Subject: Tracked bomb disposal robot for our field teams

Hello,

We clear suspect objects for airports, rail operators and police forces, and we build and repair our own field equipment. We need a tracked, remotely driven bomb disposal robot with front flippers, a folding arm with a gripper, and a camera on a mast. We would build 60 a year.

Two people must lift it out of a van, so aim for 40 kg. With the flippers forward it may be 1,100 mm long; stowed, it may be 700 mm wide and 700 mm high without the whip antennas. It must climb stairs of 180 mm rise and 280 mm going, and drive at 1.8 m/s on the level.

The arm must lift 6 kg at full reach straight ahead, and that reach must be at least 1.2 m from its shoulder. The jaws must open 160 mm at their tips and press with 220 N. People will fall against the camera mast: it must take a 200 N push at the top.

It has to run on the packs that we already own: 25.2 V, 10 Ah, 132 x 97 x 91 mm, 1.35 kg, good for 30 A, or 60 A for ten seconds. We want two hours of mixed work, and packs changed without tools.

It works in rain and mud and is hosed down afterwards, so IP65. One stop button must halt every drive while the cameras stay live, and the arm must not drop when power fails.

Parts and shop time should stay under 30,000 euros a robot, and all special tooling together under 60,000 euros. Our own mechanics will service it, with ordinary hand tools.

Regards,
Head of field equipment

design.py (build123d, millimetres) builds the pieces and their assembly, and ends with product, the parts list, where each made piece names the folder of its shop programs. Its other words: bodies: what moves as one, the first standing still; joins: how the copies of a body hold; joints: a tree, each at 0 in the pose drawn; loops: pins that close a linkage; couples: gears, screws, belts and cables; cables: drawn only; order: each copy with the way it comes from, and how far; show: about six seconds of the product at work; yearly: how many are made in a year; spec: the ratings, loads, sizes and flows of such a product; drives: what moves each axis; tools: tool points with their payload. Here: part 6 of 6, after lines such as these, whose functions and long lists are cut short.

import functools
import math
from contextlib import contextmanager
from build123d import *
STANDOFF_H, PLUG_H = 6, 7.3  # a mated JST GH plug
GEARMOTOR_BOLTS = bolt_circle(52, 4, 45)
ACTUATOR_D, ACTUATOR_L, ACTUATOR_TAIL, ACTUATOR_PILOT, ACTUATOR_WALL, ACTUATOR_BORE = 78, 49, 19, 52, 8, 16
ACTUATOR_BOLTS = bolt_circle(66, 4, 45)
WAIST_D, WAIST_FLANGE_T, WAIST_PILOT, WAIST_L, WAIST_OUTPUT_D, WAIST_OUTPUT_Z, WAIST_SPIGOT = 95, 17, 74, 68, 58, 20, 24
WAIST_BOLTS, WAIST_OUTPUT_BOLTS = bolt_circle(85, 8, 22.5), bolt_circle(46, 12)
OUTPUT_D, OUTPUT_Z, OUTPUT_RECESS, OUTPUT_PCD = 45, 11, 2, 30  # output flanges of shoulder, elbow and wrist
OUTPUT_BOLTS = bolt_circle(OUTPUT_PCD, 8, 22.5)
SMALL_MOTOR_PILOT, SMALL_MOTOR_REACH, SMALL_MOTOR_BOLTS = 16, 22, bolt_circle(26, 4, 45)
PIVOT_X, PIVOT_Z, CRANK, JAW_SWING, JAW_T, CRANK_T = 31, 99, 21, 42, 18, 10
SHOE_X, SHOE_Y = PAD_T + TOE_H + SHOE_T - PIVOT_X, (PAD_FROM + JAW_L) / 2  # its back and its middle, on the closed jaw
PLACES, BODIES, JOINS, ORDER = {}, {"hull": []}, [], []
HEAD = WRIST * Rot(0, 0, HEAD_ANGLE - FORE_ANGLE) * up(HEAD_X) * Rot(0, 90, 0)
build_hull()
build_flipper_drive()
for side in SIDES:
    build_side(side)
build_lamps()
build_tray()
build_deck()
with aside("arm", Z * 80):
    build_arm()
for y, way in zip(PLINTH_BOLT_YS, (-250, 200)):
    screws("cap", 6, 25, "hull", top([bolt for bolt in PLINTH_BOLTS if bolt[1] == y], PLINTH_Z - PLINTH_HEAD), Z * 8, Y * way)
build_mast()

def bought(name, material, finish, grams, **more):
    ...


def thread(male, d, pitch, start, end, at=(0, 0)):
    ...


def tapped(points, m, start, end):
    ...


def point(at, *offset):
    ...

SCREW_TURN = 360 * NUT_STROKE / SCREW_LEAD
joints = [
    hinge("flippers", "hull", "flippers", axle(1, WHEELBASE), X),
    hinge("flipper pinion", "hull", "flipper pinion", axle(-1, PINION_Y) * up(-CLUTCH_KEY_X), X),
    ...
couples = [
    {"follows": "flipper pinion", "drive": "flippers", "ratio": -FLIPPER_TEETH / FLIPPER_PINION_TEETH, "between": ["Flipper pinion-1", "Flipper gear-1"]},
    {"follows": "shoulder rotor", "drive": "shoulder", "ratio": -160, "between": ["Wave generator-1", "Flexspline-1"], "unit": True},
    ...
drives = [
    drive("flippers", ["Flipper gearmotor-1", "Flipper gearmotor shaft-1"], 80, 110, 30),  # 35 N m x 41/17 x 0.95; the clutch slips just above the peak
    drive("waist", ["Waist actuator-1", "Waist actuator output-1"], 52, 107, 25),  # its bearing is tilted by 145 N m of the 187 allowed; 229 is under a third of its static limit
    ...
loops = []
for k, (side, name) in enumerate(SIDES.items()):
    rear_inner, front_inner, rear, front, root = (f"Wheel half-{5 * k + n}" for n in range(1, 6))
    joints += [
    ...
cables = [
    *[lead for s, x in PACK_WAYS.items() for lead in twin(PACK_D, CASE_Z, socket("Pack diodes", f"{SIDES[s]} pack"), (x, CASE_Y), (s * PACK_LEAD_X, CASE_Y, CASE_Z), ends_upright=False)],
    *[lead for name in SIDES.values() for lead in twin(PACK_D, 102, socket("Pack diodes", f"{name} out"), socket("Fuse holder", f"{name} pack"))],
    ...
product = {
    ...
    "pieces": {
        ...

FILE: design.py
        "Flipper gearmotor": bought("brushless planetary gear motor 62 x 152, 24 V 100 W, 250 to 1, 12 rpm, 35 N m, with 14 mm shaft, spring brake and encoder", "steel and aluminium", "grey steel", 1500, threads=tapped(GEARMOTOR_BOLTS, 5, 0, -10)),
        "Flipper gearmotor shaft": bought("brushless planetary gear motor 62 x 152, 24 V 100 W, 250 to 1, 12 rpm, 35 N m, with 14 mm shaft, spring brake and encoder", "steel", "steel", 60),
        "Bearing 6905 outer ring": bought("sealed ball bearing 6905-2RS, 25 x 42 x 9", "bearing steel", "bright steel", 29),
        "Bearing 6905 inner ring": bought("sealed ball bearing 6905-2RS, 25 x 42 x 9", "bearing steel", "bright steel", 13),
        "Bearing 6805 outer ring": {"bought": "BEARING 6805"},
        "Bearing 6805 inner ring": {"bought": "BEARING 6805"},
        "Spacer": bought("aluminium spacer 10 x 5.3 x 45", "aluminium", "black anodised", 7),
        "Track gearmotor": bought("brushless planetary gear motor 62 x 126, 24 V 300 W, 20 to 1, 180 rpm, 15 N m, with spring brake and encoder", "steel and aluminium", "grey steel", 1250, threads=tapped(GEARMOTOR_BOLTS, 5, 0, -10)),
        "Track gearmotor shaft": bought("brushless planetary gear motor 62 x 126, 24 V 300 W, 20 to 1, 180 rpm, 15 N m, with spring brake and encoder", "steel", "steel", 35),
        "Bearing 6004 outer ring": {"bought": "BEARING 6004"},
        "Bearing 6004 inner ring": {"bought": "BEARING 6004"},
        "Bore circlip 42": bought("bore circlip DIN 472 42 x 1.75, groove 44.5 x 1.85", "spring steel", "blackened spring steel", 5, flexible=True),
        "Lip seal 25x42": bought("rotary shaft seal 25 x 42 x 7, type A, nbr", "rubber NBR", "black rubber", 10),
        "Key 6x18": bought("parallel key DIN6885 A 6 x 6 x 18, steel C45", "steel C45", "steel", 4.7),
        "Jack screw": bought("socket head cap screw M5 x 25, A4-80, with nylon locking patch", "stainless steel", "blackened stainless steel", 5, threads=[thread(True, 5, 0.8, 0, -25)]),
        "Washer 8x32": bought("shaft end washer 8.4 x 32 x 3", "stainless steel", "blackened stainless steel", 17),
        "Bearing 6907 outer ring": bought("sealed ball bearing 6907-2RS, 35 x 55 x 10", "bearing steel", "bright steel", 52),
        "Bearing 6907 inner ring": bought("sealed ball bearing 6907-2RS, 35 x 55 x 10", "bearing steel", "bright steel", 23),
        "Shaft circlip 35": bought("shaft circlip DIN 471 35 x 1.5, groove 33 x 1.6", "spring steel", "blackened spring steel", 4, flexible=True),
        "Main track cord": bought("rubberised aramid tension cord 1 mm, 600 N, 115 m", "aramid", "yellow", 185),
        "Flipper track cord": bought("rubberised aramid tension cord 1 mm, 600 N, 26 m", "aramid", "yellow", 42),
        "Long wheel bush": bought("aluminium spacer 8 x 5.3 x 6", "aluminium", "black anodised", 0.46),
        "Washer M6": {"bought": "ISO7089 M6"},
        "Roller screw": bought("shoulder screw 8 x 30, M6, ISO 7379, A4-80", "stainless steel", "blackened stainless steel", 19, threads=[thread(True, 6, 1, -2.6, -11)]),
        "Bearing 698 outer ring": bought("sealed ball bearing 698-2RS, 8 x 19 x 6", "bearing steel", "bright steel", 5),
        "Bearing 698 inner ring": bought("sealed ball bearing 698-2RS, 8 x 19 x 6", "bearing steel", "bright steel", 2.2),
        "Shaft circlip 15": bought("shaft circlip DIN 471 15 x 1, groove 14.3 x 1.1", "stainless spring steel", "stainless steel", 0.7, flexible=True),
        "Grommet 14x4": bought("cable grommet for a 14 mm hole, 4 mm wall", "rubber EPDM", "black rubber", 0.4, flexible=True),
        "Shim 4x8": bought("shim ring DIN 988 4 x 8 x 1", "stainless steel", "stainless steel", 0.3),
        "Insert M4": {"bought": "INSERT M4x8"},
        "Battery": bought("lithium-ion pack 25.2 V 10 Ah, 30 A, 60 A for 10 s, with protection board, fuse, separate fused charge port, thermistor, recessed blade plug and pull strap", "lithium cells in ABS", "dark grey plastic", 1350),
        "Pack socket": bought("blind-mate battery socket, two floating 60 A blades and three 7 A pins for charge port and thermistor, potted", "plastic and brass", "black plastic", 14),
        "Limiter bush": bought("flanged compression limiter M4, 6 x 3.2, flange 9 x 0.8", "stainless steel", "stainless steel", 0.7),
        "Captive screw": bought("captive knurled thumb screw M4 x 12, waisted, head 10", "stainless steel", "blackened stainless steel", 3.3, threads=[thread(True, 4, 0.7, -7, -12)]),
        "Short wheel bush": bought("aluminium spacer 8 x 5.3 x 3", "aluminium", "black anodised", 0.23),
        "Grommet 8x2": bought("cable grommet for a 8 mm hole, 2 mm wall", "rubber EPDM", "black rubber", 0.4, flexible=True),
        "Camera": bought("sealed colour camera module 960p, 12 V 1.5 W", "aluminium and glass", "black plastic", 25),
        "Lamp": bought("sealed LED lamp 24 mm, 12 V 2 W", "aluminium and PC", "chrome", 9),
        "Motor controller": bought("three-channel brushless motor controller 24 V, 3 x 40 A, CAN, with supply current limit, brake outputs and safe torque off", "electronics", "black anodised", 300),
        "Contactor": bought("DC contactor 24 V coil 2 W, 100 A", "electronics", "black plastic", 110),
        "Fuse holder": bought("fuse block with blade fuses: 40 A for each pack, 5 A for the power board", "electronics", "red plastic", 45),
        "Pack diodes": bought("dual ideal diode module 9 to 60 V, 2 x 60 A, 1 milliohm", "electronics", "black anodised", 45),
        "Brake chopper": bought("shunt regulator (brake chopper) 12 to 60 V, 20 A, self-powered, set to 31 V", "electronics", "black plastic", 25),
        "Brake resistor": bought("thick-film power resistor SOT-227, 1.8 ohm, 200 W", "ceramic and copper", "black plastic", 30),
        "Arm fuse": bought("fuse block with blade fuses: 15 A for the arm's trunk, 5 A for the waist, 3 A for the precharge lead", "electronics", "red plastic", 22),
        "Computer": bought("embedded computer with Ethernet switch, video encoder and inertial sensor, 5 V 7.5 W", "electronics", "aluminium", 170),
        "Control radio": bought("control radio module 900 MHz, 12 V 3 W", "electronics", "aluminium", 60),
        "Video radio": bought("video radio module 2.4 GHz, 12 V 8 W", "electronics", "aluminium", 70),
        "Standoff": bought("hexagon standoff M3 x 6, male and female", "brass", "nickel", 1.4, threads=[thread(True, 3, 0.5, 0, -5), thread(False, 3, 0.5, STANDOFF_H, 1)]),
        "Shim 6x16": bought("shim washer 6.4 x 16 x 1", "stainless steel", "stainless steel", 1.3),
        "Stop button": bought("emergency stop button 22 mm, 32 mm head, twist release, 2 NC, IP67", "plastic", "red plastic", 40, threads=[thread(True, 22, 1, 0, -14)]),
        "Panel nut M22": bought("hex lock nut M22x1, 26 across flats, 2.5 high", "brass", "nickel", 4, threads=[thread(False, 22, 1, 0, 2.5)]),
        "Main switch": bought("latching switch 22 mm, 24 V 10 A, IP67", "stainless steel", "black plastic", 45, threads=[thread(True, 22, 1, 0, -14)]),
        "Charge socket": bought("charge and tether socket 22 mm, 10 poles, with cap, IP67", "brass", "black plastic", 35, threads=[thread(True, 22, 1, 0, -14)]),
        "Control antenna": bought("whip antenna 900 MHz, 50 ohm, with M12 bulkhead mount", "brass and rubber", "black plastic", 55, threads=[thread(True, 12, 1, 0, -12)]),
        "Panel nut M12": bought("hex lock nut M12x1, 15 across flats, 2.5 high", "brass", "nickel", 2, threads=[thread(False, 12, 1, 0, 2.5)]),
        "Video antenna": bought("whip antenna 2.4 GHz, 50 ohm, with M12 bulkhead mount", "brass and rubber", "black plastic", 65, threads=[thread(True, 12, 1, 0, -12)]),
        "Cable gland": {"bought": "GLAND M12"},
        "Vent": bought("screw-in pressure equalising vent M12x1.5, with ePTFE membrane and sealing ring, 4 l/min at 70 mbar, IP68", "PA6", "black plastic", 2, threads=[thread(True, 12, 1.5, 0, -10)]),
        "Gland nut": bought("hex lock nut M12x1.5, 15 across flats, 2.8 high", "brass", "nickel", 2, threads=[thread(False, 12, 1.5, 0, 2.8)]),
        "Rear handle": bought("bow handle 12 mm, front mounting, bent to order, holes 158, 86 high", "aluminium", "black anodised", 88),
        "O-ring": bought("closed-cell EPDM foam cord ring 102 x 4", "foam", "black rubber", 1.8),
        "Waist actuator": bought("hollow shaft servo actuator size 20, hat type, 95 x 88, sealed, 24 V 60 W, strain wave 100 to 1, 52 N m, with 70 mm crossed roller bearing for 187 N m of tilt, brake, absolute encoder and CAN drive with safe torque off", "aluminium and steel", "black anodised", 1100, threads=tapped(WAIST_BOLTS, 5, 0, 11)),
        "Waist actuator output": bought("hollow shaft servo actuator size 20, hat type, 95 x 88, sealed, 24 V 60 W, strain wave 100 to 1, 52 N m, with 70 mm crossed roller bearing for 187 N m of tilt, brake, absolute encoder and CAN drive with safe torque off", "steel", "bright steel", 260, threads=tapped(WAIST_OUTPUT_BOLTS, 5, WAIST_OUTPUT_Z, WAIST_OUTPUT_Z - 11)),
        "Joint actuator": bought("hollow shaft servo actuator size 20, 78 x 79, sealed, 24 V 60 W, strain wave 100 to 1, 52 N m, with crossed roller bearing, brake and absolute encoder", "aluminium and steel", "grey steel", 720, threads=tapped(ACTUATOR_BOLTS, 5, 0, -11) + tapped(ACTUATOR_BOLTS, 5, -ACTUATOR_L, 11 - ACTUATOR_L)),
        "Joint actuator output": bought("hollow shaft servo actuator size 20, 78 x 79, sealed, 24 V 60 W, strain wave 100 to 1, 52 N m, with crossed roller bearing, brake and absolute encoder", "steel", "bright steel", 180, threads=tapped(OUTPUT_BOLTS, 5, OUTPUT_Z, 0)),
        "Turret bung": bought("slit rubber multi-cable insert for a 16 mm hole, four leads of 2 to 3 mm", "rubber EPDM", "black rubber", 1.6, flexible=True),
        "Cable bung 16": bought("split rubber cable bung for a 16 mm hole, bore 6.5", "rubber EPDM", "black rubber", 1.6, flexible=True),
        "Bearing 6802 outer ring": bought("sealed ball bearing 6802-2RS, 15 x 24 x 5", "bearing steel", "bright steel", 4.8),
        "Bearing 6802 inner ring": bought("sealed ball bearing 6802-2RS, 15 x 24 x 5", "bearing steel", "bright steel", 2.4),
        "Ring encoder reader": bought("read head for an absolute multi-turn ring encoder, 41 mm, 18 bit, 5 V", "FR4", "green", 4),
        "Ring encoder magnet": bought("coded magnet ring 39 x 26 x 2 for an absolute ring encoder", "steel and ferrite", "dark grey steel", 8),
        "Shoulder stator": bought("frameless torque motor 70 x 20, bore 40, 1.4 N m, 24 V", "silicon steel and copper", "copper", 300),
        "Shoulder rotor": bought("frameless torque motor 70 x 20, bore 40, 1.4 N m, 24 V", "steel and neodymium", "nickel", 85),
        "Brake": bought("thin spring-applied brake 1.3 N m, 24 V 6 W, bore 14, 56 x 14", "steel", "zinc steel", 130),
        "Brake hub": bought("thin spring-applied brake 1.3 N m, 24 V 6 W, bore 14, 56 x 14", "steel and friction lining", "steel", 25),
        "Motor socket": bought("slim in-line connector, keyed and latched, 13 poles of 4 A, passes an 11 mm hole", "plastic and brass", "white plastic", 2),
        "Motor plug": bought("slim in-line connector, keyed and latched, 13 poles of 4 A, passes an 11 mm hole", "plastic and brass", "white plastic", 2),
        "Blind grommet 50x2": bought("blind grommet for a 50 mm hole, 2 mm wall", "rubber EPDM", "black rubber", 4, flexible=True),
        "Grommet 14x3": bought("cable grommet for a 14 mm hole, 3 mm wall", "rubber EPDM", "black rubber", 0.4, flexible=True),
        "Grommet 14x2": bought("cable grommet for a 14 mm hole, 2 mm wall", "rubber EPDM", "black rubber", 0.4, flexible=True),
        "Wave generator": bought("strain wave reducer, high-torque cup component set 25, 160 to 1, 87 N m rated, 140 average, 229 peak", "bearing steel", "bright steel", 110),
        "Shaft circlip 14": bought("shaft circlip DIN 471 14 x 1, groove 13.4 x 1.1", "spring steel", "blackened spring steel", 0.6, flexible=True),

        "Crossed roller outer ring": bought("crossed roller bearing RE4010, 40 x 65 x 10, 10.6 kN", "bearing steel", "ground steel", 85),
        "Crossed roller inner ring": bought("crossed roller bearing RE4010, 40 x 65 x 10, 10.6 kN", "bearing steel", "ground steel", 65),
        "Flexspline": bought("strain wave reducer, high-torque cup component set 25, 160 to 1, 87 N m rated, 140 average, 229 peak", "alloy steel", "bright steel", 84),
        "Dowel 4x32": bought("hardened dowel pin ISO 8734 4 x 32, m6", "hardened steel", "ground steel", 3.2),
        "Circular spline": bought("strain wave reducer, high-torque cup component set 25, 160 to 1, 87 N m rated, 140 average, 229 peak", "cast iron", "grey steel", 210),
        "Lip seal 45x58": bought("rotary shaft seal 45 x 58 x 7, type A, nbr", "rubber NBR", "black rubber", 13),
        "Grommet 8x6": bought("cable grommet for a 8 mm hole, 6 mm wall", "rubber EPDM", "black rubber", 0.4, flexible=True),
        "Tube plug cap": bought("ribbed rubber plug for a 12 mm hole", "rubber EPDM", "black rubber", 0.5, flexible=True),
        "Dowel 5x14": bought("hardened dowel pin ISO 8734 5 x 14, m6", "hardened steel", "ground steel", 2.2),
        "Thermal pad": bought("ultra-soft thermal gap pad 30 x 18 x 5, 5 W/mK, insulating, self-adhesive on one face", "silicone", "grey rubber", 9),
        "Cable bung 14": bought("split rubber cable bung for a 14 mm hole, bore 10.5", "rubber EPDM", "black rubber", 0.6, flexible=True),
        "Elbow stator": bought("frameless torque motor 70 x 10, bore 40, 0.75 N m, 24 V", "silicon steel and copper", "copper", 175),
        "Elbow rotor": bought("frameless torque motor 70 x 10, bore 40, 0.75 N m, 24 V", "steel and neodymium", "nickel", 43),
        "Blanking plug": bought("ribbed rubber plug for a 10 mm hole", "rubber EPDM", "black rubber", 0.4, flexible=True),
        "Grommet 10x3": bought("cable grommet for a 10 mm hole, 3 mm wall", "rubber EPDM", "black rubber", 0.4, flexible=True),
        "Head junction": bought("potted five-way splitter for power, CAN, run line and video, with 12 V video switch, resettable fuses, bus terminator and keyed sockets", "electronics", "black plastic", 10),
        "Head drive": bought("miniature brushless servo drive 10 to 50 V, 5 A, CAN, with encoder input, brake output and safe torque off, potted", "electronics", "black plastic", 16),
        "Bearing 6808 outer ring": bought("sealed ball bearing 6808-2RS, 40 x 52 x 7", "bearing steel", "bright steel", 24),
        "Bearing 6808 inner ring": bought("sealed ball bearing 6808-2RS, 40 x 52 x 7", "bearing steel", "bright steel", 10),
        "Needle bearing cup": bought("drawn cup needle bearing HK0808, 8 x 12 x 8", "bearing steel", "bright steel", 1.5),
        "Needle bearing needles": bought("drawn cup needle bearing HK0808, 8 x 12 x 8", "bearing steel", "bright steel", 1.2),
        "Thrust washer": bought("thrust washer 11 x 20 x 1.5", "bronze and PTFE", "bronze", 2.7),
        "Lip seal 10x16": bought("rotary shaft seal 10 x 16 x 4, type A, nbr", "rubber NBR", "black rubber", 1),
        "Grip gearmotor": bought("brushless planetary gear motor 32 mm, 24 V 30 W, 80 to 1, 70 rpm, 3 N m, with encoder and CAN drive with safe torque off", "steel and aluminium", "grey steel", 260, threads=tapped(SMALL_MOTOR_BOLTS, 3, 0, -7)),
        "Grip gearmotor shaft": bought("brushless planetary gear motor 32 mm, 24 V 30 W, 80 to 1, 70 rpm, 3 N m, with encoder and CAN drive with safe torque off", "steel", "steel", 10),
        "Thrust bearing shaft washer": bought("axial ball bearing 51100, 10 x 24 x 9", "bearing steel", "bright steel", 7),
        "Thrust bearing housing washer": bought("axial ball bearing 51100, 10 x 24 x 9", "bearing steel", "bright steel", 13),
        "Pin 5x16": {"bought": "ISO2338 5x16"},
        "Pin 6x30": {"bought": "ISO2338 6x30"},
        "Key 3x8": bought("parallel key DIN6885 A 3 x 3 x 8, steel C45", "steel C45", "steel", 0.5),
        "Shaft circlip 40": bought("shaft circlip DIN 471 40 x 1.75, groove 37.5 x 1.85", "spring steel", "blackened spring steel", 6, flexible=True),
        "Slip ring": bought("capsule slip ring 22 mm, 12 ways, 2 A", "plastic and brass", "black plastic", 22),
        "Slip ring rotor": bought("capsule slip ring 22 mm, 12 ways, 2 A", "plastic and brass", "black plastic", 7),
        "Roll gearmotor": bought("brushless planetary gear motor 32 x 87, 24 V 30 W, 190 to 1, 30 rpm, 5.5 N m, with spring brake and absolute multi-turn encoder", "steel and aluminium", "grey steel", 320, threads=tapped(SMALL_MOTOR_BOLTS, 3, 0, -7)),
        "Roll gearmotor shaft": bought("brushless planetary gear motor 32 x 87, 24 V 30 W, 190 to 1, 30 rpm, 5.5 N m, with spring brake and absolute multi-turn encoder", "steel", "steel", 10),
        "Mast camera base": bought("sealed pan-tilt camera 1080p, 20 x zoom, 12 V 15 W, RS-485, motor enable input, with two geared servo motors and slip ring", "aluminium", "#e8edf2 paint", 400),
        "Mast camera yoke": bought("sealed pan-tilt camera 1080p, 20 x zoom, 12 V 15 W, RS-485, motor enable input, with two geared servo motors and slip ring", "ASA", "#e8edf2 paint", 450),
        "Mast camera head": bought("sealed pan-tilt camera 1080p, 20 x zoom, 12 V 15 W, RS-485, motor enable input, with two geared servo motors and slip ring", "ASA", "#e8edf2 paint", 350),
        "Thumb screw": bought("knurled thumb screw M5 x 12, head 20", "stainless steel", "black plastic", 14, threads=[thread(True, 5, 0.8, 0, -12)]),
        "Button screw M3x5": {"bought": "ISO7380 M3x5", "finish": "blackened stainless steel"},
        "Button screw M3x6": {"bought": "ISO7380 M3x6", "finish": "blackened stainless steel"},
        "Button screw M4x6": {"bought": "ISO7380 M4x6", "finish": "blackened stainless steel"},
        "Button screw M4x10": {"bought": "ISO7380 M4x10", "finish": "blackened stainless steel"},
        "Button screw M4x12": {"bought": "ISO7380 M4x12", "finish": "blackened stainless steel"},
        "Button screw M4x14": {"bought": "ISO7380 M4x14", "finish": "blackened stainless steel"},
        "Button screw M5x12": {"bought": "ISO7380 M5x12", "finish": "blackened stainless steel"},
        "Button screw M6x16": {"bought": "ISO7380 M6x16", "finish": "blackened stainless steel"},
        "Button screw M6x25": {"bought": "ISO7380 M6x25", "finish": "blackened stainless steel"},
        "Button screw M8x16": {"bought": "ISO7380 M8x16", "finish": "blackened stainless steel"},
        "Cap screw M3x10": {"bought": "ISO4762 M3x10", "finish": "blackened stainless steel"},
        "Cap screw M3x12": {"bought": "ISO4762 M3x12", "finish": "blackened stainless steel"},
        "Cap screw M3x30": {"bought": "ISO4762 M3x30", "finish": "blackened stainless steel"},
        "Cap screw M3x40": {"bought": "ISO4762 M3x40", "finish": "blackened stainless steel"},
        "Cap screw M3x8": {"bought": "ISO4762 M3x8", "finish": "blackened stainless steel"},
        "Cap screw M4x10": {"bought": "ISO4762 M4x10", "finish": "blackened stainless steel"},
        "Cap screw M4x12": {"bought": "ISO4762 M4x12", "finish": "blackened stainless steel"},
        "Cap screw M4x55": bought("socket head cap screw M4 x 55, class 12.9, black zinc flake", "alloy steel", "blackened steel", 6.2, threads=[thread(True, 4, 0.7, -35, -55)]),
        "Cap screw M4x8": {"bought": "ISO4762 M4x8", "finish": "blackened stainless steel"},
        "Cap screw M5x10": {"bought": "ISO4762 M5x10", "finish": "blackened stainless steel"},
        "Cap screw M5x12": {"bought": "ISO4762 M5x12", "finish": "blackened stainless steel"},
        "Cap screw M5x14": {"bought": "ISO4762 M5x14", "finish": "blackened stainless steel"},
        "Cap screw M5x16": {"bought": "ISO4762 M5x16", "finish": "blackened stainless steel"},
        "Cap screw M5x20": {"bought": "ISO4762 M5x20", "finish": "blackened stainless steel"},
        "Cap screw M5x60": {"bought": "ISO4762 M5x60", "finish": "blackened stainless steel"},
        "Cap screw M5x65": {"bought": "ISO4762 M5x65", "finish": "blackened stainless steel"},
        "Cap screw M6x12": {"bought": "ISO4762 M6x12", "finish": "blackened stainless steel"},
        "Cap screw M6x16": {"bought": "ISO4762 M6x16", "finish": "blackened stainless steel"},
        "Cap screw M6x20": {"bought": "ISO4762 M6x20", "finish": "blackened stainless steel"},
        "Cap screw M6x25": {"bought": "ISO4762 M6x25", "finish": "blackened stainless steel"},
        "Countersunk screw M4x10": {"bought": "ISO10642 M4x10", "finish": "blackened stainless steel"},
        "Countersunk screw M4x16": {"bought": "ISO10642 M4x16", "finish": "blackened stainless steel"},
        "Countersunk screw M5x12": {"bought": "ISO10642 M5x12", "finish": "blackened stainless steel"},
        "Countersunk screw M5x20": {"bought": "ISO10642 M5x20", "finish": "blackened stainless steel"},
        "Set screw M3x3": {"bought": "ISO4026 M3x3", "finish": "blackened stainless steel"},
        "Set screw M4x4": {"bought": "ISO4026 M4x4", "finish": "blackened stainless steel"},
        "Set screw M5x6": {"bought": "ISO4026 M5x6", "finish": "blackened stainless steel"},
    },
    "bodies": BODIES,
    "joins": JOINS,
    "joints": joints,
    "couples": couples,
    "loops": loops,
    "drives": drives,
    # Load chart: 6 kg at full reach over the nose, braced on the flippers; to the side 6 kg out to 1.0 m (115 N m against 127 that hold it down) and 3 kg at full reach (110 against 120).
    # The controller weighs the load by the shoulder's current, and stops waist and reach at these limits.
    # It holds loads back from the nose until the flippers' encoder and motor current show that they are braced.
    "tools": [{"on": "Palm-1", "at": point(HEAD, 0, 0, PIVOT_Z + SHOE_Y), "payload_kg": 6}],
    "cables": cables,
    "order": ORDER,
    "show": [
        {"move": {"right track": 200, "left track": 200, "flippers": 40, "pan": 60, "elbow": 90}, "seconds": 1.4},
        {"move": {"flippers": -12, "shoulder": 90, "pan": 0, "tilt": -20}, "seconds": 1.2},
        {"move": {"shoulder": 140, "elbow": 90, "wrist": 10, "waist": -20}, "seconds": 1.2},
        {"move": {"grip": SCREW_TURN}, "seconds": 0.8},
        {"move": {"shoulder": 95, "elbow": 105, "wrist": -10, "wrist roll": 180, "waist": 25, "tilt": 15}, "seconds": 1.5},
    ],
    "spec": {
        "grams": 40000,
        "volts": 25.2,
        "work": [{"drive": "grip", "by": "motor", "out": "right jaw", "travel": JAW_SWING, "newtons": 2 * 220 * SHOE_Y, "rated": 3000}],  # 220 N on each of two shoes
        "loads": [
            *[{"on": f"Grip-{k}", "newtons": 250, "way": [0, 0, 1]} for k in (1, 2)],  # carried by its grips
            {"on": "Mast plate-1", "newtons": 200, "way": [1, 0, 0]},  # a push that would tip the robot
            {"on": "Roller-3", "newtons": 440, "way": [0, 0, 1]},
        ],
    },
}
